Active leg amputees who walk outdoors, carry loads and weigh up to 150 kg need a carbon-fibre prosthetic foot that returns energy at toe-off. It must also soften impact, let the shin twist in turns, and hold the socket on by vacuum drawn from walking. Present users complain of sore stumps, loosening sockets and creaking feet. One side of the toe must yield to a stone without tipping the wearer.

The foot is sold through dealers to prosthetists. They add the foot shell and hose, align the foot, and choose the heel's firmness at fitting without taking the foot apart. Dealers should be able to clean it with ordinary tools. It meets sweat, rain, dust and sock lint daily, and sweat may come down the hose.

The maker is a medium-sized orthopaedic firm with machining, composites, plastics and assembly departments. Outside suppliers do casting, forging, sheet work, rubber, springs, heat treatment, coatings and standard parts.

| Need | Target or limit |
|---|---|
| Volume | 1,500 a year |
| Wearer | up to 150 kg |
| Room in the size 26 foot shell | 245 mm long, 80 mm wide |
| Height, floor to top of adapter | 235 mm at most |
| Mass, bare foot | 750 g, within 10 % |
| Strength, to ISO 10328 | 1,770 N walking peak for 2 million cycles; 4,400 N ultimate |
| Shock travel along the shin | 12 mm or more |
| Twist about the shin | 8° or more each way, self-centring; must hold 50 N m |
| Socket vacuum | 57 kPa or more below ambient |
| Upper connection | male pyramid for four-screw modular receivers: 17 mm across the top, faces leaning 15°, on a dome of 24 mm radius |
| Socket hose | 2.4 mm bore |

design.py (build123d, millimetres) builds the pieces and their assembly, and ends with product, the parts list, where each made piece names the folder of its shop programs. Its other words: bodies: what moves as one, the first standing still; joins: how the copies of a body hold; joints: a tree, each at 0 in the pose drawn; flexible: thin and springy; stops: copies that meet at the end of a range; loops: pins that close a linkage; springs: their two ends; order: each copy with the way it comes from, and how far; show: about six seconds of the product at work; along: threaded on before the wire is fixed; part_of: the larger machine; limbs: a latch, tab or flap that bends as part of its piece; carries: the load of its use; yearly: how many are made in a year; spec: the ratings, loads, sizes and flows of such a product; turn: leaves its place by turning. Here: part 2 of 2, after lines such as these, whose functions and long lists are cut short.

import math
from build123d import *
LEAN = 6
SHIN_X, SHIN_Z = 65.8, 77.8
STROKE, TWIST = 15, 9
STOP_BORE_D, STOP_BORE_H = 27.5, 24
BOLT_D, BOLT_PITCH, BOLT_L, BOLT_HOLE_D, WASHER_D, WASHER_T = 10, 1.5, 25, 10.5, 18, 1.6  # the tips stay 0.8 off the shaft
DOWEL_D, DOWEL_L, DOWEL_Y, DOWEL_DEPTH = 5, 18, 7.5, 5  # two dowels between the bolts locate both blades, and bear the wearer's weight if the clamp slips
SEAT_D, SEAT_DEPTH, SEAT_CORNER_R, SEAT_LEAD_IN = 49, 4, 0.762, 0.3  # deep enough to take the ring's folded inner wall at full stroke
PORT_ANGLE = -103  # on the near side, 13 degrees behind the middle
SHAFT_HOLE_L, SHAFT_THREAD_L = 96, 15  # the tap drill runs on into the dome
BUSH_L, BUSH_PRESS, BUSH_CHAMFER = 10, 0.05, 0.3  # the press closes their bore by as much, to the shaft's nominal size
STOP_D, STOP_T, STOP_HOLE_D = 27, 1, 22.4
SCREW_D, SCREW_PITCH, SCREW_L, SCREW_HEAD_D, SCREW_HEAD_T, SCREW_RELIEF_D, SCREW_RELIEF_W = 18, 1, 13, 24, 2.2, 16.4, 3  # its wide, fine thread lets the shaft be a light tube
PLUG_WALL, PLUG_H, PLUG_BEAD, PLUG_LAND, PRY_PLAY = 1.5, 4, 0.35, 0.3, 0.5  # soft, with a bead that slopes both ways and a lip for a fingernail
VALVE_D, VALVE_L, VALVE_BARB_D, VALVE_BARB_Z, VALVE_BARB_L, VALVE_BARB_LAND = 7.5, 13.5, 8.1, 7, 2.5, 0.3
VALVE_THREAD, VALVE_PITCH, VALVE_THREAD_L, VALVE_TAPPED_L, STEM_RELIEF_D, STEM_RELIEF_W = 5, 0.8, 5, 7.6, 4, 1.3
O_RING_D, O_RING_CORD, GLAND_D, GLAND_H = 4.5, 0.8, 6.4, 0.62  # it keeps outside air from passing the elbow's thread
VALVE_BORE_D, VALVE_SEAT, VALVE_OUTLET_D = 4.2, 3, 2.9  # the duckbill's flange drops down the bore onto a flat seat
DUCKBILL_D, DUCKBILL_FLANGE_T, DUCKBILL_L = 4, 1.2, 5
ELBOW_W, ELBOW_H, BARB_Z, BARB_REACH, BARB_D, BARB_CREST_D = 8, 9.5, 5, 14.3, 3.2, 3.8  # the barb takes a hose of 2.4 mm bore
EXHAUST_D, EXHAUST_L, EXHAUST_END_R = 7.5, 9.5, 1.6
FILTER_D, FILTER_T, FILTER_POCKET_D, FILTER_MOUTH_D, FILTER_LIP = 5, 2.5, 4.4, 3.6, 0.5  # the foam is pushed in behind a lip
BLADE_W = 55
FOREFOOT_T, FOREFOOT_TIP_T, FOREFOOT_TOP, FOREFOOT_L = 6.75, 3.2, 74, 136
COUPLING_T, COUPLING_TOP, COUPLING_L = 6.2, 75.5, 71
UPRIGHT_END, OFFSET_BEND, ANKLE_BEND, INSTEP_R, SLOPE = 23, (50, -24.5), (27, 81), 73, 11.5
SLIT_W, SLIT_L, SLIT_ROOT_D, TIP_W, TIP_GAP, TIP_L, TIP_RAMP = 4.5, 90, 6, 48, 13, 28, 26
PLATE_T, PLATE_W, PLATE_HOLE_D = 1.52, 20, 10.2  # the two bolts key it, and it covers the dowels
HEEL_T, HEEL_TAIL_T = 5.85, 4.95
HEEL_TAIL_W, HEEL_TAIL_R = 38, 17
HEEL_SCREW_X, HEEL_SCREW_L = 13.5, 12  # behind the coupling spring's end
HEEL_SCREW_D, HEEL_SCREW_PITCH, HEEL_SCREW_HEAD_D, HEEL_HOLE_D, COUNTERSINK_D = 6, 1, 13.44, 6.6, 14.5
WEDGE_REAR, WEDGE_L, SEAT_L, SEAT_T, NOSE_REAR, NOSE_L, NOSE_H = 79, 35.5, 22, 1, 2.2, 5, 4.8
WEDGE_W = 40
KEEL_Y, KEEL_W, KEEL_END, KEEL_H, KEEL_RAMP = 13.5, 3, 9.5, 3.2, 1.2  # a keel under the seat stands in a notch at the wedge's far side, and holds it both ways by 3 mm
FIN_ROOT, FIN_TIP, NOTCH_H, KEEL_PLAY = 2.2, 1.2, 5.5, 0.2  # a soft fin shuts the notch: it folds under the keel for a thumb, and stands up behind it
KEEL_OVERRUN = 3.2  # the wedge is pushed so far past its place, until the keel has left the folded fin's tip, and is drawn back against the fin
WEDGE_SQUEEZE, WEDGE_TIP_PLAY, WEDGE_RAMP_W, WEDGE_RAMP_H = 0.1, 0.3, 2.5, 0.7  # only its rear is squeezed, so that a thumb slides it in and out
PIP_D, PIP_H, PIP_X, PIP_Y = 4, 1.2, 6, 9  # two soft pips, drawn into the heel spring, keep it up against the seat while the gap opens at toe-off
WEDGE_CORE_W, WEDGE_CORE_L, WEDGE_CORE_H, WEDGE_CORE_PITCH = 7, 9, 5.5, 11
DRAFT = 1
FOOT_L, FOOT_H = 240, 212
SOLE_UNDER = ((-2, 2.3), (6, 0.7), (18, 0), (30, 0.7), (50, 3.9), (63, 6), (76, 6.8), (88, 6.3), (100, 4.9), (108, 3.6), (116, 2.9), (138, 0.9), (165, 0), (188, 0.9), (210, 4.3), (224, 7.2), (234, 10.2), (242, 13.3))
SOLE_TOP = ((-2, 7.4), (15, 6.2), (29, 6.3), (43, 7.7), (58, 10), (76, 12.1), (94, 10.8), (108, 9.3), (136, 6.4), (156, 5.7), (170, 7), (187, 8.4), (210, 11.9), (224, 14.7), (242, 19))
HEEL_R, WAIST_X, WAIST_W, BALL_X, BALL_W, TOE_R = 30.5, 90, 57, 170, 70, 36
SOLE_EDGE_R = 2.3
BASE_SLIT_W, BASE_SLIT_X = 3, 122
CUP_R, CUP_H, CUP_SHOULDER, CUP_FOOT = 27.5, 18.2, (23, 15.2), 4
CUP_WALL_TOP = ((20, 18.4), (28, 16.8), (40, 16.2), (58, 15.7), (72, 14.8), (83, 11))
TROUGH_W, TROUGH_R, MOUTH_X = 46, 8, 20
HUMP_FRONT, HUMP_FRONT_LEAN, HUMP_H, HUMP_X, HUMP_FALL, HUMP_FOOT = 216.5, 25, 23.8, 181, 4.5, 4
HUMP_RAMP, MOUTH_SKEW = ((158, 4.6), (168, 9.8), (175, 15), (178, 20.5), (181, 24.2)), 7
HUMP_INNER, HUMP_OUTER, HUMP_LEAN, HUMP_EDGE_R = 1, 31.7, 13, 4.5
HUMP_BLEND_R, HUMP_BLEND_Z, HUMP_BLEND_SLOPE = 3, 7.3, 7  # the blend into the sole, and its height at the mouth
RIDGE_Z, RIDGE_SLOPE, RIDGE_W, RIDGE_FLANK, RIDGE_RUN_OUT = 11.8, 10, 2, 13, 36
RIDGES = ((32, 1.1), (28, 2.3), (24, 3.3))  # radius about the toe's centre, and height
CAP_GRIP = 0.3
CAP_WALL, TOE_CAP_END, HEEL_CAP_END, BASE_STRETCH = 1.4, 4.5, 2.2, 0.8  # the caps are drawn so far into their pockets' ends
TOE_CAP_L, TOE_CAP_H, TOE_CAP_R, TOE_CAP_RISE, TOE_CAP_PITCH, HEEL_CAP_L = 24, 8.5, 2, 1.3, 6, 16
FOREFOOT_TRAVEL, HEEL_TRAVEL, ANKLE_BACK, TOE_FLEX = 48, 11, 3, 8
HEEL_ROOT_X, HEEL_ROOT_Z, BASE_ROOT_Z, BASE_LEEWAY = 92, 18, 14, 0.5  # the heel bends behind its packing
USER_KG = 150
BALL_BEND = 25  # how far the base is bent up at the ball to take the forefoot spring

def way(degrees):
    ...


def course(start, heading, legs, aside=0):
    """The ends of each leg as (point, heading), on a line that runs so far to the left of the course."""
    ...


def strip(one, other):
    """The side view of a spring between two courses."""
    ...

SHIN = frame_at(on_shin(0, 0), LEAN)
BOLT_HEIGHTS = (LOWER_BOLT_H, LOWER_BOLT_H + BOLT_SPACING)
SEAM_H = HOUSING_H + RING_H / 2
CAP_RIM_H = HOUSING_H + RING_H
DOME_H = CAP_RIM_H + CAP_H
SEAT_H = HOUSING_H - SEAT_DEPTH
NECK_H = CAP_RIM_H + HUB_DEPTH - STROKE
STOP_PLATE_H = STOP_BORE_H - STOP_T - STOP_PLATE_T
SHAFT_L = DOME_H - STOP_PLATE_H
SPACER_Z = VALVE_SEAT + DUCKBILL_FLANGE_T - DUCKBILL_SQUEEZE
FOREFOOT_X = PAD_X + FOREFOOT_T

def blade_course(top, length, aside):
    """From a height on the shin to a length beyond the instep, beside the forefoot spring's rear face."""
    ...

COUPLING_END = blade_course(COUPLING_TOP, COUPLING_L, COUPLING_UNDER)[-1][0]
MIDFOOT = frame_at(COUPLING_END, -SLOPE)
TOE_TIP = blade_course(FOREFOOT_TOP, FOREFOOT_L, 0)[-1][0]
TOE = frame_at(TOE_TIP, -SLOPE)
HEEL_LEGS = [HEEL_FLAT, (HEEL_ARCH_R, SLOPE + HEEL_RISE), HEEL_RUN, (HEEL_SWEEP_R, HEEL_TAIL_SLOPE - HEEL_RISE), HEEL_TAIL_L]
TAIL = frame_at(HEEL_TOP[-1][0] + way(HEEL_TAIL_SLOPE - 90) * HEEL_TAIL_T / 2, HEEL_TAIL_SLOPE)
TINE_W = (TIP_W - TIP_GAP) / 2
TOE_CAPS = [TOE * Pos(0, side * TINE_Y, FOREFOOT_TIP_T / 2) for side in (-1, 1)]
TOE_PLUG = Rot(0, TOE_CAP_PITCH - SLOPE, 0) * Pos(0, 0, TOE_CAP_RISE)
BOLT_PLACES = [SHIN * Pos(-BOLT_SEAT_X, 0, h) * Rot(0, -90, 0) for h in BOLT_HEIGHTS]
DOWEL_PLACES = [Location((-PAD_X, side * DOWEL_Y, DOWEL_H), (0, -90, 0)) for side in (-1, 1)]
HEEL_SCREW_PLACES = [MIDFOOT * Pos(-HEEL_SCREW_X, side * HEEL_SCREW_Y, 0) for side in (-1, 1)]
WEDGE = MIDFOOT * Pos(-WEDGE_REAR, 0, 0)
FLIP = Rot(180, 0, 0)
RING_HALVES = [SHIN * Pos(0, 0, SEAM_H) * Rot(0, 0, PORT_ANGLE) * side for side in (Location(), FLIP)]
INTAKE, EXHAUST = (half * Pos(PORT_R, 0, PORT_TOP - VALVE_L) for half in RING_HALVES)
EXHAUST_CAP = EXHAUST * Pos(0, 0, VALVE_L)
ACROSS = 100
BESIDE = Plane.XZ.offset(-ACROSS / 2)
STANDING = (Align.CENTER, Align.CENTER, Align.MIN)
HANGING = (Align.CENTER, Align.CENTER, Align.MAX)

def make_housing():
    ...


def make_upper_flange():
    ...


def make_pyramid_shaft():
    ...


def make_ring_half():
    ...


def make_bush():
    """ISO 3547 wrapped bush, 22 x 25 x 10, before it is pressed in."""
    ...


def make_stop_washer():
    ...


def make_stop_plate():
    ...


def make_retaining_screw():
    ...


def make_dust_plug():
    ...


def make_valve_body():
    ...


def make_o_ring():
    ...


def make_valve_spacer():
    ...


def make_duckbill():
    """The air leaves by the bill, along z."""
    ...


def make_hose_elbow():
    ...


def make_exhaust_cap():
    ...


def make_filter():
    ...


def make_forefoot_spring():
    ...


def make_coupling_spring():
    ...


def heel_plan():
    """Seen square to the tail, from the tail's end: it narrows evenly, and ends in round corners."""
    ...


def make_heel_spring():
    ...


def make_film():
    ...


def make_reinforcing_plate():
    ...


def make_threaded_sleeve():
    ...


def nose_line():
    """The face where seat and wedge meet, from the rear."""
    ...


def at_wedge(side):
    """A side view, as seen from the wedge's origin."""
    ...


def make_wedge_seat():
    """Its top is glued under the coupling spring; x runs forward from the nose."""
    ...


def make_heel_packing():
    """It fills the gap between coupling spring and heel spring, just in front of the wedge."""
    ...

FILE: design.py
def below_wedge(deep):
    """What lies under the wedge: the heel spring, tipped about the wedge's rear so that it squeezes there and clears the tip."""
    under = at_wedge(strip(course(COUPLING_END, 180 - SLOPE, HEEL_LEGS, WEDGE_SQUEEZE), course(COUPLING_END, 180 - SLOPE, HEEL_LEGS, deep)))
    return under.rotate(Axis((NOSE_REAR, -2 * NOSE_H, 0), (0, 0, 1)), math.degrees((WEDGE_SQUEEZE + WEDGE_TIP_PLAY) / (WEDGE_L - NOSE_REAR)))


def pips():
    """Two round pips on the wedge's underside."""
    under = max(point.Y for point in below_wedge(NOSE_H).wire().intersect(Edge.make_line((PIP_X, 0), (PIP_X, -ACROSS))))
    with BuildPart() as both:
        with Locations(*[(PIP_X, side * PIP_Y, under + PIP_D / 2 - PIP_H) for side in (-1, 1)]):
            Sphere(PIP_D / 2)
    return both.part


def make_heel_wedge():
    deep = 3 * NOSE_H
    with BuildPart() as wedge:
        with BuildSketch(BESIDE):
            Polygon(*nose_line(), (WEDGE_L, 0), (WEDGE_L + 0.3, -deep), (NOSE_REAR - 0.3, -deep), align=None)
            add(below_wedge(deep), mode=Mode.SUBTRACT)
        extrude(amount=ACROSS)
        with BuildSketch(Plane.XY.offset(-deep)):
            Rectangle(ACROSS, WEDGE_W)
        extrude(amount=deep + 1, taper=DRAFT, mode=Mode.INTERSECT)
        # Both sides are ramped, to lead it in under the seat and the coupling spring
        for start, end, top in ((NOSE_L, SEAT_L + 1, -SEAT_T), (SEAT_L + 1, WEDGE_L + 1, 0)):
            with BuildSketch(Plane.YZ.offset(start)):
                Polygon((WEDGE_W / 2 - WEDGE_RAMP_W, top), (WEDGE_W / 2, top - WEDGE_RAMP_H), (WEDGE_W / 2, 1), (WEDGE_W / 2 - WEDGE_RAMP_W, 1), align=None)
                mirror(about=Plane.YZ)
            extrude(amount=end - start, mode=Mode.SUBTRACT)
        # The notch for the seat's keel, with its fin; two pockets even out the wall
        with BuildSketch(Plane.YZ.offset(NOSE_L)):
            near, fin, floor, lean = KEEL_Y - KEEL_OVERRUN, KEEL_Y + KEEL_W + KEEL_PLAY, -SEAT_T - NOTCH_H, NOTCH_H * math.tan(math.radians(DRAFT))
            Polygon((near - lean, 0), (near, floor), (fin, floor), (fin + lean, -SEAT_T - KEEL_PLAY), (fin + FIN_TIP, -SEAT_T - KEEL_PLAY), (fin + FIN_ROOT, floor), (WEDGE_W, floor), (WEDGE_W, 0), align=None)
        extrude(amount=KEEL_END + 1 - NOSE_L, mode=Mode.SUBTRACT)
        with BuildSketch():
            with Locations((NOSE_L + 3 + WEDGE_CORE_L / 2, 0)):
                with GridLocations(0, WEDGE_CORE_PITCH, 1, 2):
                    RectangleRounded(WEDGE_CORE_L, WEDGE_CORE_W, 2)
        extrude(amount=-WEDGE_CORE_H, taper=3 * DRAFT, mode=Mode.SUBTRACT)
        add(pips())
    return wedge.part


def toe_plug(length, stretch=0.0):
    """The tapered outside of a toe cap, about the tine's tip; it lies flatter than the tine."""
    with BuildPart() as plug:
        with BuildSketch(Plane(TOE_PLUG * Plane.YZ.offset(TOE_CAP_END - stretch).location)):
            RectangleRounded(TINE_W + 2 * CAP_WALL, TOE_CAP_H, TOE_CAP_R)
        extrude(amount=-length, taper=-DRAFT)
    return plug.part


def toe_slot(length):
    """The room for the tine in its cap; it tapers as the tine does."""
    half = (FOREFOOT_TIP_T - CAP_GRIP) / 2
    with BuildPart() as slot:
        with BuildSketch(Plane.XZ):
            Polygon((0, -half), (0, half), (-length, half + length * (FOREFOOT_T - FOREFOOT_TIP_T) / SLIT_L), (-length, -half), align=None)
        extrude(amount=(TINE_W - CAP_GRIP) / 2, both=True)
    return slot.part


def make_toe_cap():
    with BuildPart() as cap:
        add(toe_plug(TOE_CAP_L))
        add(toe_slot(TOE_CAP_L), mode=Mode.SUBTRACT)
    return cap.part


def heel_plug(length, stretch=0.0):
    """The tapered outside of the heel cap, about the tail's end."""
    end, high = stretch - HEEL_CAP_END, HEEL_TAIL_T / 2 + CAP_WALL
    half, flare = HEEL_TAIL_W / 2 + CAP_WALL, (BLADE_W - HEEL_TAIL_W) / 2 / COUPLING_END.X
    with BuildPart() as plug:
        with BuildSketch(Plane.XY.offset(-2 * high)) as plan:
            Polygon((end, -half), (end + ACROSS, -half - flare * ACROSS), (end + ACROSS, half + flare * ACROSS), (end, half), align=None)
            fillet(plan.vertices().group_by(Axis.X)[0], HEEL_TAIL_R + CAP_WALL)
        extrude(amount=4 * high)
        with BuildSketch(Plane.YZ.offset(end)):
            Rectangle(ACROSS, 2 * high)
        extrude(amount=length, taper=-DRAFT, mode=Mode.INTERSECT)
    return plug.part


def make_heel_cap():
    with BuildPart() as cap:
        add(heel_plug(HEEL_CAP_L))
        with BuildSketch():
            add(heel_plan())
            offset(amount=-CAP_GRIP / 2)
        extrude(amount=(HEEL_TAIL_T - CAP_GRIP) / 2, both=True, mode=Mode.SUBTRACT)
    return cap.part


def sole():
    toe_x = FOOT_L - TOE_R
    with BuildPart() as plate:
        with BuildSketch(Plane.XY.offset(-1)):
            with BuildLine():
                CenterArc((HEEL_R, 0), HEEL_R, 90, 180)
                CenterArc((toe_x, 0), TOE_R, -90, 180)
                for side in (-1, 1):
                    Spline((HEEL_R, side * HEEL_R), (WAIST_X, side * WAIST_W / 2), (BALL_X, side * BALL_W / 2), (toe_x, side * TOE_R), tangents=((1, 0), (1, 0)))
            make_face()
        extrude(amount=HUMP_H)
        with BuildSketch(BESIDE):
            with BuildLine():
                Spline(*SOLE_UNDER)
                Spline(*SOLE_TOP)
                Line(SOLE_UNDER[0], SOLE_TOP[0])
                Line(SOLE_UNDER[-1], SOLE_TOP[-1])
            make_face()
        extrude(amount=ACROSS, mode=Mode.INTERSECT)
        top, under = plate.faces().sort_by(SortBy.AREA)[-2:]
        fillet(top.edges() + under.edges(), SOLE_EDGE_R)
    return plate.part


def in_sole(rear, front):
    """Points of a line that runs inside the sole's thickness, from the front back."""
    return [(x, z + SOLE_EDGE_R) for x, z in SOLE_UNDER if rear <= x <= front][::-1]


def heel_cup():
    """The heel pocket's dome, and the two walls that run forward from it."""
    with BuildPart() as cup:
        with BuildSketch(Plane.YZ.offset(HEEL_R)) as section:
            with BuildLine():
                Polyline((0, CUP_H), (0, CUP_FOOT), (CUP_R, CUP_FOOT), (CUP_R - 0.3, 2 * CUP_FOOT))
                Spline((CUP_R - 0.3, 2 * CUP_FOOT), CUP_SHOULDER, (CUP_R / 3, CUP_H - 0.2), (0, CUP_H), tangents=((-0.3, CUP_FOOT), (-1, 0)))
            make_face()
        revolve(axis=Axis((HEEL_R, 0, 0), (0, 0, 1)), revolution_arc=180)
        with BuildSketch(Plane.YZ.offset(HEEL_R)):
            add(section.sketch_local)
            mirror(about=Plane.YZ)
        extrude(amount=CUP_WALL_TOP[-1][0] - HEEL_R)
        with BuildSketch(BESIDE):
            with BuildLine():
                Spline(*CUP_WALL_TOP)
                Polyline(CUP_WALL_TOP[-1], *in_sole(HEEL_R, CUP_WALL_TOP[-1][0]), (0, SOLE_EDGE_R), (0, CUP_H + 1), CUP_WALL_TOP[0])
            make_face()
        extrude(amount=ACROSS, mode=Mode.INTERSECT)
        with BuildSketch():
            with Locations((MOUTH_X, 0)):
                RectangleRounded(FOOT_L, TROUGH_W, TROUGH_R, align=(Align.MIN, Align.CENTER))
        extrude(amount=CUP_H + 1, taper=-DRAFT, mode=Mode.SUBTRACT)
    return cup.part


def toe_hump():
    """The outside of the far toe pocket."""
    rear, high = HUMP_RAMP[0][0], HUMP_H + 2 - HUMP_FOOT
    side_lean, front_lean = (high * math.tan(math.radians(lean)) for lean in (HUMP_LEAN, HUMP_FRONT_LEAN))
    ground = Plane(Pos(HUMP_X, 0, HUMP_BLEND_Z) * Rot(0, -HUMP_BLEND_SLOPE, 0))
    with BuildPart() as hump:
        with BuildSketch(Plane.XY.offset(HUMP_FOOT)):
            Polygon((rear, HUMP_INNER), (HUMP_FRONT, HUMP_INNER), (HUMP_FRONT, HUMP_OUTER), (rear, HUMP_OUTER), align=None)
        with BuildSketch(Plane.XY.offset(HUMP_FOOT + high)):
            Polygon((rear, HUMP_INNER), (HUMP_FRONT - front_lean, HUMP_INNER), (HUMP_FRONT - front_lean, HUMP_OUTER - side_lean), (rear, HUMP_OUTER - side_lean), align=None)
        loft(ruled=True)
        split(bisect_by=Plane(Pos(HUMP_X, 0, HUMP_H) * Rot(0, HUMP_FALL, 0)), keep=Keep.BOTTOM)
        fillet([e for e in hump.edges() if e.center().X > rear + 1 and e.center().Z > HUMP_FOOT + 1], HUMP_EDGE_R)
        with BuildSketch(ground):
            Rectangle(ACROSS, ACROSS)
        extrude(amount=-HUMP_H)
        fillet(hump.faces().filter_by(ground).sort_by(Axis.Z)[-1].inner_wires()[0].edges().filter_by_position(Axis.X, rear + 1, FOOT_L), HUMP_BLEND_R)
        with BuildSketch():
            Polygon((rear, HUMP_INNER - 0.5), (HUMP_FRONT, HUMP_INNER - 0.5), (HUMP_FRONT, HUMP_OUTER), (HUMP_FRONT - TOE_R / 4, HUMP_OUTER + 1.5), (HUMP_X, HUMP_OUTER + 1.5), (rear, HUMP_OUTER), align=None)
        extrude(amount=2 * HUMP_H, mode=Mode.INTERSECT)
        # The mouth sweeps down to the sole, and its outer side stands further forward
        with BuildSketch(Plane.XZ):
            with BuildLine():
                Spline(*HUMP_RAMP)
                Polyline(HUMP_RAMP[-1], (HUMP_X, 2 * HUMP_H), (rear - 2 * HUMP_FOOT, 2 * HUMP_H), (rear - 2 * HUMP_FOOT, 0), (rear, 0), HUMP_RAMP[0])
            make_face()
        extrude(amount=ACROSS, dir=way(90 - MOUTH_SKEW), mode=Mode.SUBTRACT)
        with BuildSketch(BESIDE):
            Polygon((rear, -1), (FOOT_L, -1), *in_sole(rear, FOOT_L), align=None)
        extrude(amount=ACROSS, mode=Mode.SUBTRACT)
    return hump.part


def toe_ridges():
    """Three stepped ridges that follow the toe's outline and run out beside the pockets."""
    place = Pos(FOOT_L - TOE_R, 0, RIDGE_Z) * Rot(0, -RIDGE_SLOPE, 0)
    with BuildPart() as ridges:
        with BuildSketch(Plane(place * Plane.YZ.location)) as section:
            for radius, high in RIDGES:
                spread = (high + SOLE_EDGE_R) * math.tan(math.radians(RIDGE_FLANK))
                inner, outer = -radius + RIDGE_W / 2, -radius - RIDGE_W / 2
                Polygon((outer - spread, -SOLE_EDGE_R), (inner + spread, -SOLE_EDGE_R), (inner, high), (outer, high), align=None)
            fillet(section.vertices().filter_by_position(Axis.Y, RIDGES[0][1], RIDGES[-1][1]), RIDGE_W / 2)
        revolve(axis=Axis(place), revolution_arc=180)
        extrude(ridges.faces().filter_by(Plane(place * Plane.YZ.location)), amount=RIDGE_RUN_OUT)
    return ridges.part


def toe_pockets(length):
    return [place * toe_plug(length, BASE_STRETCH) for place in TOE_CAPS]


def heel_pocket():
    return TAIL * heel_plug(2 * HEEL_CAP_L, BASE_STRETCH)


def base_outside():
    hump = toe_hump()
    with BuildPart() as base:
        add(sole())
        add(heel_cup())
        add([hump, hump.mirror(Plane.XZ)])
        add(toe_ridges())
        with BuildSketch():
            with Locations((BASE_SLIT_X, 0)):
                RectangleRounded(FOOT_L, BASE_SLIT_W, BASE_SLIT_W / 2 - 0.1, align=(Align.MIN, Align.CENTER))
        extrude(amount=HUMP_H + 1, taper=-DRAFT, mode=Mode.SUBTRACT)
    return base.part


def make_base_spring():
    with BuildPart() as base:
        add(base_outside())
        add([*toe_pockets(2 * TOE_CAP_L), heel_pocket()], mode=Mode.SUBTRACT)
    return base.part


def make_main_bolt():
    """ISO 4017 M10 x 25."""
    with BuildPart() as bolt:
        with BuildSketch(Plane.XZ):
            Polygon((0, 0), (8, 0), (9.25, 0.7), (9.25, 5.7), (8, 6.4), (0, 6.4), align=None)
        revolve(axis=Axis.Z)
        with BuildSketch():
            RegularPolygon(8, 6, major_radius=False, rotation=30)
        extrude(amount=6.4, mode=Mode.INTERSECT)
        Cylinder(BOLT_D / 2, BOLT_L, align=HANGING)
        chamfer(bolt.edges().group_by(Axis.Z)[0], 0.6)
    return bolt.part


def make_washer():
    """ISO 7092 M10."""
    with BuildPart() as washer:
        Cylinder(WASHER_D / 2, WASHER_T, align=STANDING)
        Hole(BOLT_HOLE_D / 2)
    return washer.part


def make_dowel():
    """ISO 2338 5 x 18."""
    with BuildPart() as pin:
        Cylinder(DOWEL_D / 2, DOWEL_L, align=STANDING)
        chamfer(pin.edges().filter_by(GeomType.CIRCLE), SEAT_LEAD_IN)
    return pin.part


def make_heel_screw():
    """ISO 10642 M6 x 12."""
    with BuildPart() as screw:
        with BuildSketch(Plane.XZ):
            Polygon((0, 0), (HEEL_SCREW_HEAD_D / 2, 0), (3, 3 - HEEL_SCREW_HEAD_D / 2), (3, 0.6 - HEEL_SCREW_L), (2.4, -HEEL_SCREW_L), (0, -HEEL_SCREW_L), align=None)
        revolve(axis=Axis.Z)
        with BuildSketch():
            RegularPolygon(2, 6, major_radius=False)
        extrude(amount=-2.6, mode=Mode.SUBTRACT)
    return screw.part


if __name__ == "__main__":
    ring_half, bush, valve_body, spacer, duckbill = make_ring_half(), make_bush(), make_valve_body(), make_valve_spacer(), make_duckbill()
    toe_cap, bolt, washer, sleeve, heel_screw = make_toe_cap(), make_main_bolt(), make_washer(), make_threaded_sleeve(), make_heel_screw()
    foam, dowel = make_filter(), make_dowel()
    assembly = Compound(children=[
        Location() * make_base_spring(),  # Base spring-1
        Location() * make_forefoot_spring(),  # Forefoot spring-1
        Location() * make_coupling_spring(),  # Coupling spring-1
        Location() * make_heel_spring(),  # Heel spring-1
        Location() * make_film(),  # Anti-noise film-1
        *[place * toe_cap for place in TOE_CAPS],  # Toe cap
        TAIL * make_heel_cap(),  # Heel cap-1
        WEDGE * make_wedge_seat(),  # Wedge seat-1
        Location() * make_heel_packing(),  # Heel packing-1
        WEDGE * make_heel_wedge(),  # Heel wedge-1
        *[place * Pos(0, 0, -HEEL_T) * sleeve for place in HEEL_SCREW_PLACES],  # Threaded sleeve
        *[place * Pos(0, 0, COUPLING_T - (COUNTERSINK_D - HEEL_SCREW_HEAD_D) / 2) * heel_screw for place in HEEL_SCREW_PLACES],  # Heel screw
        BOLT_PLACES[0] * make_reinforcing_plate(),  # Reinforcing plate-1
        *[place * Pos(0, 0, PLATE_T) * washer for place in BOLT_PLACES],  # Washer
        *[place * Pos(0, 0, PLATE_T + WASHER_T) * bolt for place in BOLT_PLACES],  # Main bolt
        SHIN * make_housing(),  # Housing-1
        *[SHIN * place * Pos(0, 0, -DOWEL_DEPTH) * dowel for place in DOWEL_PLACES],  # Dowel
        SHIN * Pos(0, 0, STOP_BORE_H) * bush,  # Bush-1
        SHIN * Pos(0, 0, NECK_H - BUSH_L) * bush,  # Bush-2
        SHIN * make_dust_plug(),  # Dust plug-1
        SHIN * Pos(0, 0, PLUG_WALL + FILTER_T) * foam,  # Vent filter-1
        SHIN * Pos(0, 0, DOME_H) * make_pyramid_shaft(),  # Pyramid shaft-1
        SHIN * Pos(0, 0, CAP_RIM_H) * make_upper_flange(),  # Upper flange-1
        SHIN * Pos(0, 0, STOP_BORE_H - STOP_T) * make_stop_washer(),  # Stop washer-1
        SHIN * Pos(0, 0, STOP_PLATE_H) * make_stop_plate(),  # Stop plate-1
        SHIN * Pos(0, 0, STOP_PLATE_H) * make_retaining_screw(),  # Retaining screw-1
        *[half * ring_half for half in RING_HALVES],  # Ring half
        *[port * valve_body for port in (INTAKE, EXHAUST)],  # Valve body
        *[port * Pos(0, 0, SPACER_Z) * spacer for port in (INTAKE, EXHAUST)],  # Valve spacer
        INTAKE * Pos(0, 0, VALVE_SEAT + DUCKBILL_FLANGE_T) * FLIP * duckbill,  # Duckbill valve-1
        EXHAUST * Pos(0, 0, VALVE_SEAT) * duckbill,  # Duckbill valve-2
        INTAKE * Pos(0, 0, VALVE_L - GLAND_H / 2) * make_o_ring(),  # O-ring-1
        INTAKE * Pos(0, 0, VALVE_L) * Rot(0, 0, -PORT_ANGLE) * make_hose_elbow(),  # Hose elbow-1
        EXHAUST_CAP * make_exhaust_cap(),  # Exhaust cap-1
        EXHAUST_CAP * Pos(0, 0, EXHAUST_L - FILTER_LIP) * foam,  # Exhaust filter-1
    ])


def world(place, *point):
    return list((place * Pos(*point)).position)


def heading_of(place, *vector):
    return list((place * Pos(*vector)).position - place.position)


UP_SHIN, DOWN_SHIN, AHEAD_OF_SHIN, BEHIND_SHIN = heading_of(SHIN, 0, 0, 1), heading_of(SHIN, 0, 0, -1), heading_of(SHIN, 1, 0, 0), heading_of(SHIN, -1, 0, 0)
ABOVE_MIDFOOT, BELOW_MIDFOOT = heading_of(MIDFOOT, 0, 0, 1), heading_of(MIDFOOT, 0, 0, -1)
CARBON = "#3d3734 plastic"

ANKLE = course(blade_course(FOREFOOT_TOP, 0, 0)[2][0], LEAN - 90 + OFFSET_BEND[1], [(ANKLE_BEND[0], -LEAN - OFFSET_BEND[1])])[-1][0]
ANKLE_FLEX = round(math.degrees(math.asin(FOREFOOT_TRAVEL / (TOE_TIP.X - ANKLE.X))), 1)
HEEL_FLEX = round(math.degrees(math.asin(HEEL_TRAVEL / HEEL_ROOT_X)), 1)
SLIT_ROOT = world(TOE, -SLIT_L, 0, FOREFOOT_T / 2)
UPRIGHT = {"box": [[0, -ACROSS, ANKLE.Y], [SHIN_X, ACROSS, 2 * ACROSS]], "at": [ANKLE.X, 0, ANKLE.Y], "axis": [0, 1, 0], "range": [-ANKLE_BACK, ANKLE_FLEX]}
HEEL = {"box": [[-1, -ACROSS, -1], [HEEL_ROOT_X, ACROSS, ACROSS]], "axis": [0, 1, 0]}
BASE_TOE_X = BASE_SLIT_X + BASE_SLIT_W / 2
ON_ANKLE = ["Housing-1", "Bush-1", "Bush-2", "Dust plug-1", "Vent filter-1", "Ring half-2", "Valve body-2", "Valve spacer-2", "Duckbill valve-2", "Exhaust cap-1", "Exhaust filter-1",
            "Main bolt-1", "Main bolt-2", "Washer-1", "Washer-2", "Reinforcing plate-1", "Dowel-1", "Dowel-2"]

product = {
    "name": "Carbon spring foot with shock, twist and vacuum unit",
    "yearly": 1500,

    # The foot is passive: the wearer's weight works it, and it has no motor, cable or board. Shell, sock and the hose to the socket are fitted by the prosthetist
    "pieces": {
        # The three springs are carbon-epoxy, laid up and cured as above, of 1,200 MPa or more in bending. On the tilted plates of ISO 10328, a walking peak of 1,770 N
        # stresses the forefoot spring to 460 MPa and the heel spring to 438, and an ultimate load of 4,400 N to 950 and 975: the foot rolls onto its midfoot, which shortens the lever.
        "Forefoot spring": {"folder": "forefoot_spring", "material": "bakelite", "finish": CARBON},
        "Coupling spring": {"folder": "coupling_spring", "material": "bakelite", "finish": CARBON},
        "Heel spring": {"folder": "heel_spring", "material": "bakelite", "finish": CARBON},
        # A hard polyester elastomer, about 63 Shore D
        "Base spring": {"folder": "base_spring", "material": "TPE", "finish": "#383334 plastic"},
        "Anti-noise film": {"folder": "film", "material": "PET", "finish": "black plastic", "flexible": True},
        "Toe cap": {"folder": "toe_cap", "material": "TPU", "finish": "#383334 plastic"},
        "Heel cap": {"folder": "heel_cap", "material": "TPU", "finish": "#383334 plastic"},
        "Wedge seat": {"folder": "wedge_seat", "material": "PA6", "finish": "#8890a0 plastic"},
        # Woven glass-epoxy, pressed to shape
        "Heel packing": {"folder": "heel_packing", "material": "bakelite", "finish": "#b9b48a plastic"},
        # One mould, three hardnesses: one wedge is fitted, and the other two come loose with the foot
        "Heel wedge": {"folder": "heel_wedge", "material": "TPU", "finish": "#d9b78c plastic"},
        "Threaded sleeve": {"folder": "threaded_sleeve", "material": "stainless steel 303", "finish": "stainless steel"},
        "Heel screw": {"bought": "ISO10642 M6x12", "finish": "stainless steel"},
        "Reinforcing plate": {"folder": "reinforcing_plate", "material": "stainless steel 304", "finish": "blackened steel"},
        "Washer": {"bought": "plain washer ISO 7092 M10, 10.5 x 18 x 1.6", "material": "stainless steel 316", "finish": "stainless steel"},
        "Main bolt": {"bought": "ISO4017 M10x25", "material": "stainless steel 316", "finish": "stainless steel"},  # class A4-80, 35 N m; the blade's glass skin keeps the carbon off the aluminium
        "Dowel": {"bought": "ISO2338 5x18", "material": "stainless steel 303", "finish": "stainless steel"},
        "Housing": {"folder": "housing", "material": "aluminium 7075-T6", "finish": "#352f30 anodised aluminium"},
        # Friction 0.04 to 0.08 on the ground shaft; 57 mm apart, they lock only from 0.22 with the load on the toes
        "Bush": {"bought": "wrapped plain bearing ISO 3547 22 x 25 x 10, PTFE lining on an aluminium back", "material": "PTFE", "finish": "dark grey plastic", "grams": 3.2},
        "Dust plug": {"folder": "dust_plug", "material": "TPU", "finish": "black plastic"},
        "Vent filter": {"bought": "open-cell foam filter disc 5 x 2.5", "material": "foam", "finish": "black foam", "grams": 0.01},
        # It carries the whole toe-off moment: hardened in vacuum and tempered at 200 C, then ground, polished and passivated against sweat
        "Pyramid shaft": {"folder": "pyramid_shaft", "material": "stainless steel 420", "finish": "polished stainless steel",
                          "threads": [{"male": False, "d": SCREW_D, "pitch": SCREW_PITCH, "from": [0, 0, -SHAFT_L], "to": [0, 0, SHAFT_THREAD_L - SHAFT_L]}]},
        "Upper flange": {"folder": "upper_flange", "material": "aluminium 7075-T6", "finish": "#352f30 anodised aluminium"},
        "Stop washer": {"folder": "stop_washer", "material": "acetal (POM)", "finish": "white plastic"},
        # Half hard; its tabs take the twist that the ring does not
        "Stop plate": {"folder": "stop_plate", "material": "stainless spring steel 301", "finish": "stainless steel"},
        # Cold-drawn bar; it is tightened to 20 N m against the shaft's end
        "Retaining screw": {"folder": "retaining_screw", "material": "stainless steel 316", "finish": "stainless steel",
                            "threads": [{"male": True, "d": SCREW_D, "pitch": SCREW_PITCH, "from": [0, 0, SCREW_RELIEF_W], "to": [0, 0, SCREW_L]}]},
        "Ring half": {"folder": "ring_half", "material": "TPU", "finish": "#332f2f plastic"},
        "Valve body": {"folder": "valve_body", "material": "stainless steel 316", "finish": "stainless steel",
                       "threads": [{"male": False, "d": VALVE_THREAD, "pitch": VALVE_PITCH, "from": [0, 0, VALVE_L], "to": [0, 0, VALVE_L - VALVE_TAPPED_L]}]},
        "Valve spacer": {"folder": "valve_spacer", "material": "stainless steel 316", "finish": "stainless steel"},
        "Duckbill valve": {"bought": "duckbill check valve 4 mm, opens at 3.4 kPa", "material": "silicone", "finish": "red rubber", "grams": 0.03},
        "O-ring": {"bought": "ORING 4.5x0.8", "material": "rubber EPDM"},
        "Hose elbow": {"bought": "barbed elbow M5 for 2.4 mm hose", "material": "PA6", "finish": "#2c2a2a plastic", "grams": 0.8,
                       "threads": [{"male": True, "d": VALVE_THREAD, "pitch": VALVE_PITCH, "from": [0, 0, -STEM_RELIEF_W], "to": [0, 0, -VALVE_THREAD_L]}]},
        "Exhaust cap": {"folder": "exhaust_cap", "material": "stainless steel 316", "finish": "blackened steel",
                        "threads": [{"male": True, "d": VALVE_THREAD, "pitch": VALVE_PITCH, "from": [0, 0, -STEM_RELIEF_W], "to": [0, 0, -VALVE_THREAD_L]}]},
        "Exhaust filter": {"bought": "open-cell foam filter disc 5 x 2.5", "material": "foam", "finish": "black foam", "grams": 0.01},
    },
    # The ring is one piece whose walls fold; each half and its valve ride on the nearer flange
    "bodies": {
        "foot": ["Forefoot spring-1"],
        "shin": ["Pyramid shaft-1", "Upper flange-1", "Retaining screw-1", "Stop plate-1", "Stop washer-1", "Ring half-1", "Valve body-1", "Valve spacer-1", "Duckbill valve-1", "O-ring-1", "Hose elbow-1"],
    },
    # Main bolts, heel screws and retaining screw have a dry patch of thread locker, which also seals their threads, and for which there is no join
    # The film is self-adhesive on one side. The ring's halves are held by their pegs, welded on one flat hot plate and leak-tested through their ports. Retaining compound fills the play of the upper flange
    # The wedge seat is primed and bedded in elastic polyurethane adhesive, which follows the blade's bending and the polyamide's swelling
    # The heel packing is bedded in epoxy, which sets hard
    "joins": [
        ["Bush-1", "Housing-1", "press"], ["Bush-2", "Housing-1", "press"], ["Dust plug-1", "Housing-1", "snap"], ["Vent filter-1", "Dust plug-1", "press"],
        ["Upper flange-1", "Pyramid shaft-1", "glue"], ["Ring half-1", "Ring half-2", "weld"], ["Dowel-1", "Housing-1", "press"], ["Dowel-2", "Housing-1", "press"],
        ["Valve body-1", "Ring half-1", "press"], ["Valve body-2", "Ring half-2", "press"], ["Exhaust filter-1", "Exhaust cap-1", "press"],
        ["Anti-noise film-1", "Coupling spring-1", "glue"], ["Wedge seat-1", "Coupling spring-1", "glue"], ["Heel packing-1", "Coupling spring-1", "glue"], ["Heel wedge-1", "Wedge seat-1", "snap"],
        ["Threaded sleeve-1", "Heel spring-1", "glue"], ["Threaded sleeve-2", "Heel spring-1", "glue"],
        ["Toe cap-1", "Forefoot spring-1", "press"], ["Toe cap-2", "Forefoot spring-1", "press"], ["Heel cap-1", "Heel spring-1", "press"],
    ],
    "limbs": [
        {"name": "forefoot flex", "of": "Forefoot spring-1", **UPRIGHT, "with": ON_ANKLE},
        {"name": "coupling flex", "of": "Coupling spring-1", **UPRIGHT},
        {"name": "heel flex", "of": "Heel spring-1", **HEEL, "at": [HEEL_ROOT_X, 0, HEEL_ROOT_Z], "range": [0, HEEL_FLEX], "with": ["Heel cap-1"]},
        {"name": "base heel flex", "of": "Base spring-1", **HEEL, "at": [HEEL_ROOT_X, 0, BASE_ROOT_Z], "range": [0, HEEL_FLEX + BASE_LEEWAY]},
        {"name": "split toe", "of": "Forefoot spring-1", "box": [[SLIT_ROOT[0], -ACROSS, -1], [FOOT_L + 1, 0, ACROSS]], "at": SLIT_ROOT, "axis": [0, -1, 0], "range": [0, TOE_FLEX], "with": ["Toe cap-1"]},
        {"name": "base toe flex", "of": "Base spring-1", "box": [[BASE_TOE_X, -ACROSS, -1], [FOOT_L + 1, 0, ACROSS]], "at": [SLIT_ROOT[0], 0, HEEL_ROOT_Z], "axis": [0, -1, 0], "range": [0, TOE_FLEX + BASE_LEEWAY]},
    ],
    # The ring resists the twist and centres it; the lugs take what is more. It stiffens near the end of the stroke, before the upper flange's hub meets the neck
    "joints": [
        {"name": "shock", "type": "turn-slide", "on": "forefoot flex", "moves": "shin", "at": world(SHIN, 0, 0, SEAM_H), "axis": UP_SHIN, "range": {"slide": [-STROKE, 0], "turn": [-TWIST, TWIST]}},
    ],
    "loops": [
        {"between": ["forefoot flex", "coupling flex"], "at": world(SHIN, -FOREFOOT_X, 0, BOLT_HEIGHTS[1]), "axis": BEHIND_SHIN},
        {"between": ["base heel flex", "heel flex"], "type": "slot", "at": world(TAIL, HEEL_CAP_L / 4, 0, 0), "axis": [0, 1, 0], "along": heading_of(TAIL, 1, 0, 0)},
        {"between": ["base toe flex", "split toe"], "type": "slot", "at": world(TOE_CAPS[0], -TOE_CAP_L / 3, 0, 0), "axis": [0, 1, 0], "along": heading_of(TOE * TOE_PLUG, 1, 0, 0)},
    ],
    "springs": [
        *[{"copy": half, "from": ["forefoot flex", world(SHIN, 0, 0, SEAT_H)], "to": ["shin", world(SHIN, 0, 0, CAP_RIM_H + SEAT_DEPTH)]} for half in ("Ring half-1", "Ring half-2")],
        {"copy": "Heel wedge-1", "from": ["foot", world(WEDGE, SEAT_L / 2, 0, -SEAT_T)], "to": ["heel flex", world(WEDGE, SEAT_L / 2, 0, -8)]},
    ],
    "stops": [
        {"joint": "shock.slide", "at": 0, "between": ["Stop washer-1", "Housing-1"]}, {"joint": "shock.slide", "at": -STROKE, "between": ["Upper flange-1", "Housing-1"]},
        *[{"joint": "shock.turn", "at": end, "between": ["Stop plate-1", "Housing-1"]} for end in (-TWIST, TWIST)],
    ],
    "part_of": "leg prosthesis",
    "carries": [{"on": ["Pyramid shaft-1"], "newtons": USER_KG * 10}],
    "spec": {
        "size": [FOOT_L, 2 * TOE_R, FOOT_H], "grams": 750,  # a bare foot of size 26, to about 10 %
        # The duckbills open at 3.4 kPa; walking draws the socket to 57 kPa or more below ambient
        "flows": [{"of": "air", "in": world(INTAKE * Pos(0, 0, VALVE_L + BARB_Z) * Rot(0, 0, -PORT_ANGLE), 1 - BARB_REACH, 0, 0), "out": world(EXHAUST, 0, 0, VALVE_L + EXHAUST_L - FILTER_LIP - FILTER_T - 1)}],
    },
    "order": [
        {"group": "intake valve", "steps": [
            {"put": ["Valve body-1"]}, {"put": ["Duckbill valve-1"], "from": UP_SHIN, "travel": 20}, {"put": ["Valve spacer-1"], "from": UP_SHIN, "travel": 15},
            {"put": ["O-ring-1"], "from": UP_SHIN, "travel": 10}, {"put": ["Hose elbow-1"], "from": UP_SHIN, "travel": 10}]},
        {"group": "exhaust valve", "steps": [
            {"put": ["Valve body-2"]}, {"put": ["Duckbill valve-2"], "from": DOWN_SHIN, "travel": 15}, {"put": ["Valve spacer-2"], "from": DOWN_SHIN, "travel": 15},
            {"put": ["Exhaust cap-1"], "from": DOWN_SHIN, "travel": 10}, {"put": ["Exhaust filter-1"], "from": DOWN_SHIN, "travel": 10}]},
        {"group": "ring", "steps": [
            {"put": ["Ring half-2"]}, {"put": ["Ring half-1"], "from": UP_SHIN, "travel": 20},
            {"put": ["@intake valve"], "from": UP_SHIN, "travel": 20}, {"put": ["@exhaust valve"], "from": DOWN_SHIN, "travel": 20}]},
        {"group": "pyramid", "steps": [{"put": ["Pyramid shaft-1"]}, {"put": ["Upper flange-1"], "from": DOWN_SHIN, "travel": 105}]},
        {"group": "plug", "steps": [{"put": ["Dust plug-1"]}, {"put": ["Vent filter-1"], "from": UP_SHIN, "travel": 10}]},
        # The retaining screw draws the ring down to its preload
        {"group": "shank", "steps": [
            {"put": ["Housing-1"]}, {"put": ["Dowel-1", "Dowel-2"], "from": BEHIND_SHIN, "travel": 15},
            {"put": ["Bush-1"], "from": DOWN_SHIN, "travel": 40}, {"put": ["Bush-2"], "from": UP_SHIN, "travel": 20},
            {"put": ["@ring"], "from": UP_SHIN, "travel": 45}, {"put": ["@pyramid"], "from": UP_SHIN, "travel": 115},
            {"put": ["Stop washer-1"], "from": DOWN_SHIN, "travel": 30}, {"put": ["Stop plate-1"], "from": DOWN_SHIN, "travel": 30},
            {"put": ["Retaining screw-1"], "from": DOWN_SHIN, "travel": 45}, {"put": ["@plug"], "from": DOWN_SHIN, "travel": 15}]},
        {"group": "heel", "steps": [
            {"put": ["Coupling spring-1"]}, {"put": ["Wedge seat-1"], "from": BELOW_MIDFOOT, "travel": 20}, {"put": ["Heel packing-1"], "from": BELOW_MIDFOOT, "travel": 20}, {"put": ["Heel spring-1"], "from": BELOW_MIDFOOT, "travel": 20},
            {"put": ["Threaded sleeve-1", "Threaded sleeve-2"], "from": BELOW_MIDFOOT, "travel": 15}, {"put": ["Heel screw-1", "Heel screw-2"], "from": ABOVE_MIDFOOT, "travel": 20},
            {"put": ["Anti-noise film-1"], "from": [1, 0, 1], "travel": 30}, {"put": ["Heel cap-1"], "from": heading_of(TAIL, -1, 0, 0), "travel": 20}]},
        {"group": "forefoot", "steps": [
            {"put": ["Forefoot spring-1"]}, {"put": ["Toe cap-1", "Toe cap-2"], "from": heading_of(TOE, 1, 0, 0), "travel": 30}]},
        # The frame is closed last. The tail slides back into its pocket; the base is bent up at the ball, takes the toes, and swings the forefoot spring down into the coupling spring
        {"put": ["Base spring-1"]},
        {"put": ["@heel"], "path": [heading_of(TAIL, HEEL_CAP_L, 0, 0), [0, 0, 40]]},
        {"put": ["@forefoot"], "turn": {"at": [BALL_X, 0, SOLE_EDGE_R], "axis": [0, 1, 0], "angle": BALL_BEND},
         "path": [heading_of(Rot(0, BALL_BEND + TOE_CAP_PITCH, 0), -TOE_CAP_L, 0, 0), [40, 0, 40]]},
        # A clamp draws the blades together, which stretches the base, until the dowels enter
        {"put": ["@shank"], "from": AHEAD_OF_SHIN, "travel": 40},
        {"put": ["Reinforcing plate-1"], "from": BEHIND_SHIN, "travel": 15},
        {"put": ["Washer-1", "Washer-2"], "from": BEHIND_SHIN, "travel": 15},
        {"put": ["Main bolt-1", "Main bolt-2"], "from": BEHIND_SHIN, "travel": 35},
        {"put": ["Heel wedge-1"], "from": [0, -1, 0], "travel": 50},
    ],
    "show": [
        {"move": {"heel flex": HEEL_FLEX, "forefoot flex": -ANKLE_BACK, "shock.slide": -STROKE / 3}, "seconds": 1},
        {"move": {"heel flex": 0, "forefoot flex": 0, "shock.slide": -STROKE * 0.75, "shock.turn": -TWIST}, "seconds": 1.2},
        {"move": {"forefoot flex": ANKLE_FLEX / 2, "shock.slide": -STROKE / 2, "shock.turn": TWIST}, "seconds": 1.2},
        {"move": {"forefoot flex": ANKLE_FLEX, "shock.slide": -STROKE * 0.75, "shock.turn": 0, "split toe": TOE_FLEX}, "seconds": 1.3},
        {"move": {"forefoot flex": 0, "shock.slide": 0, "split toe": 0}, "seconds": 1.3},
    ],
}
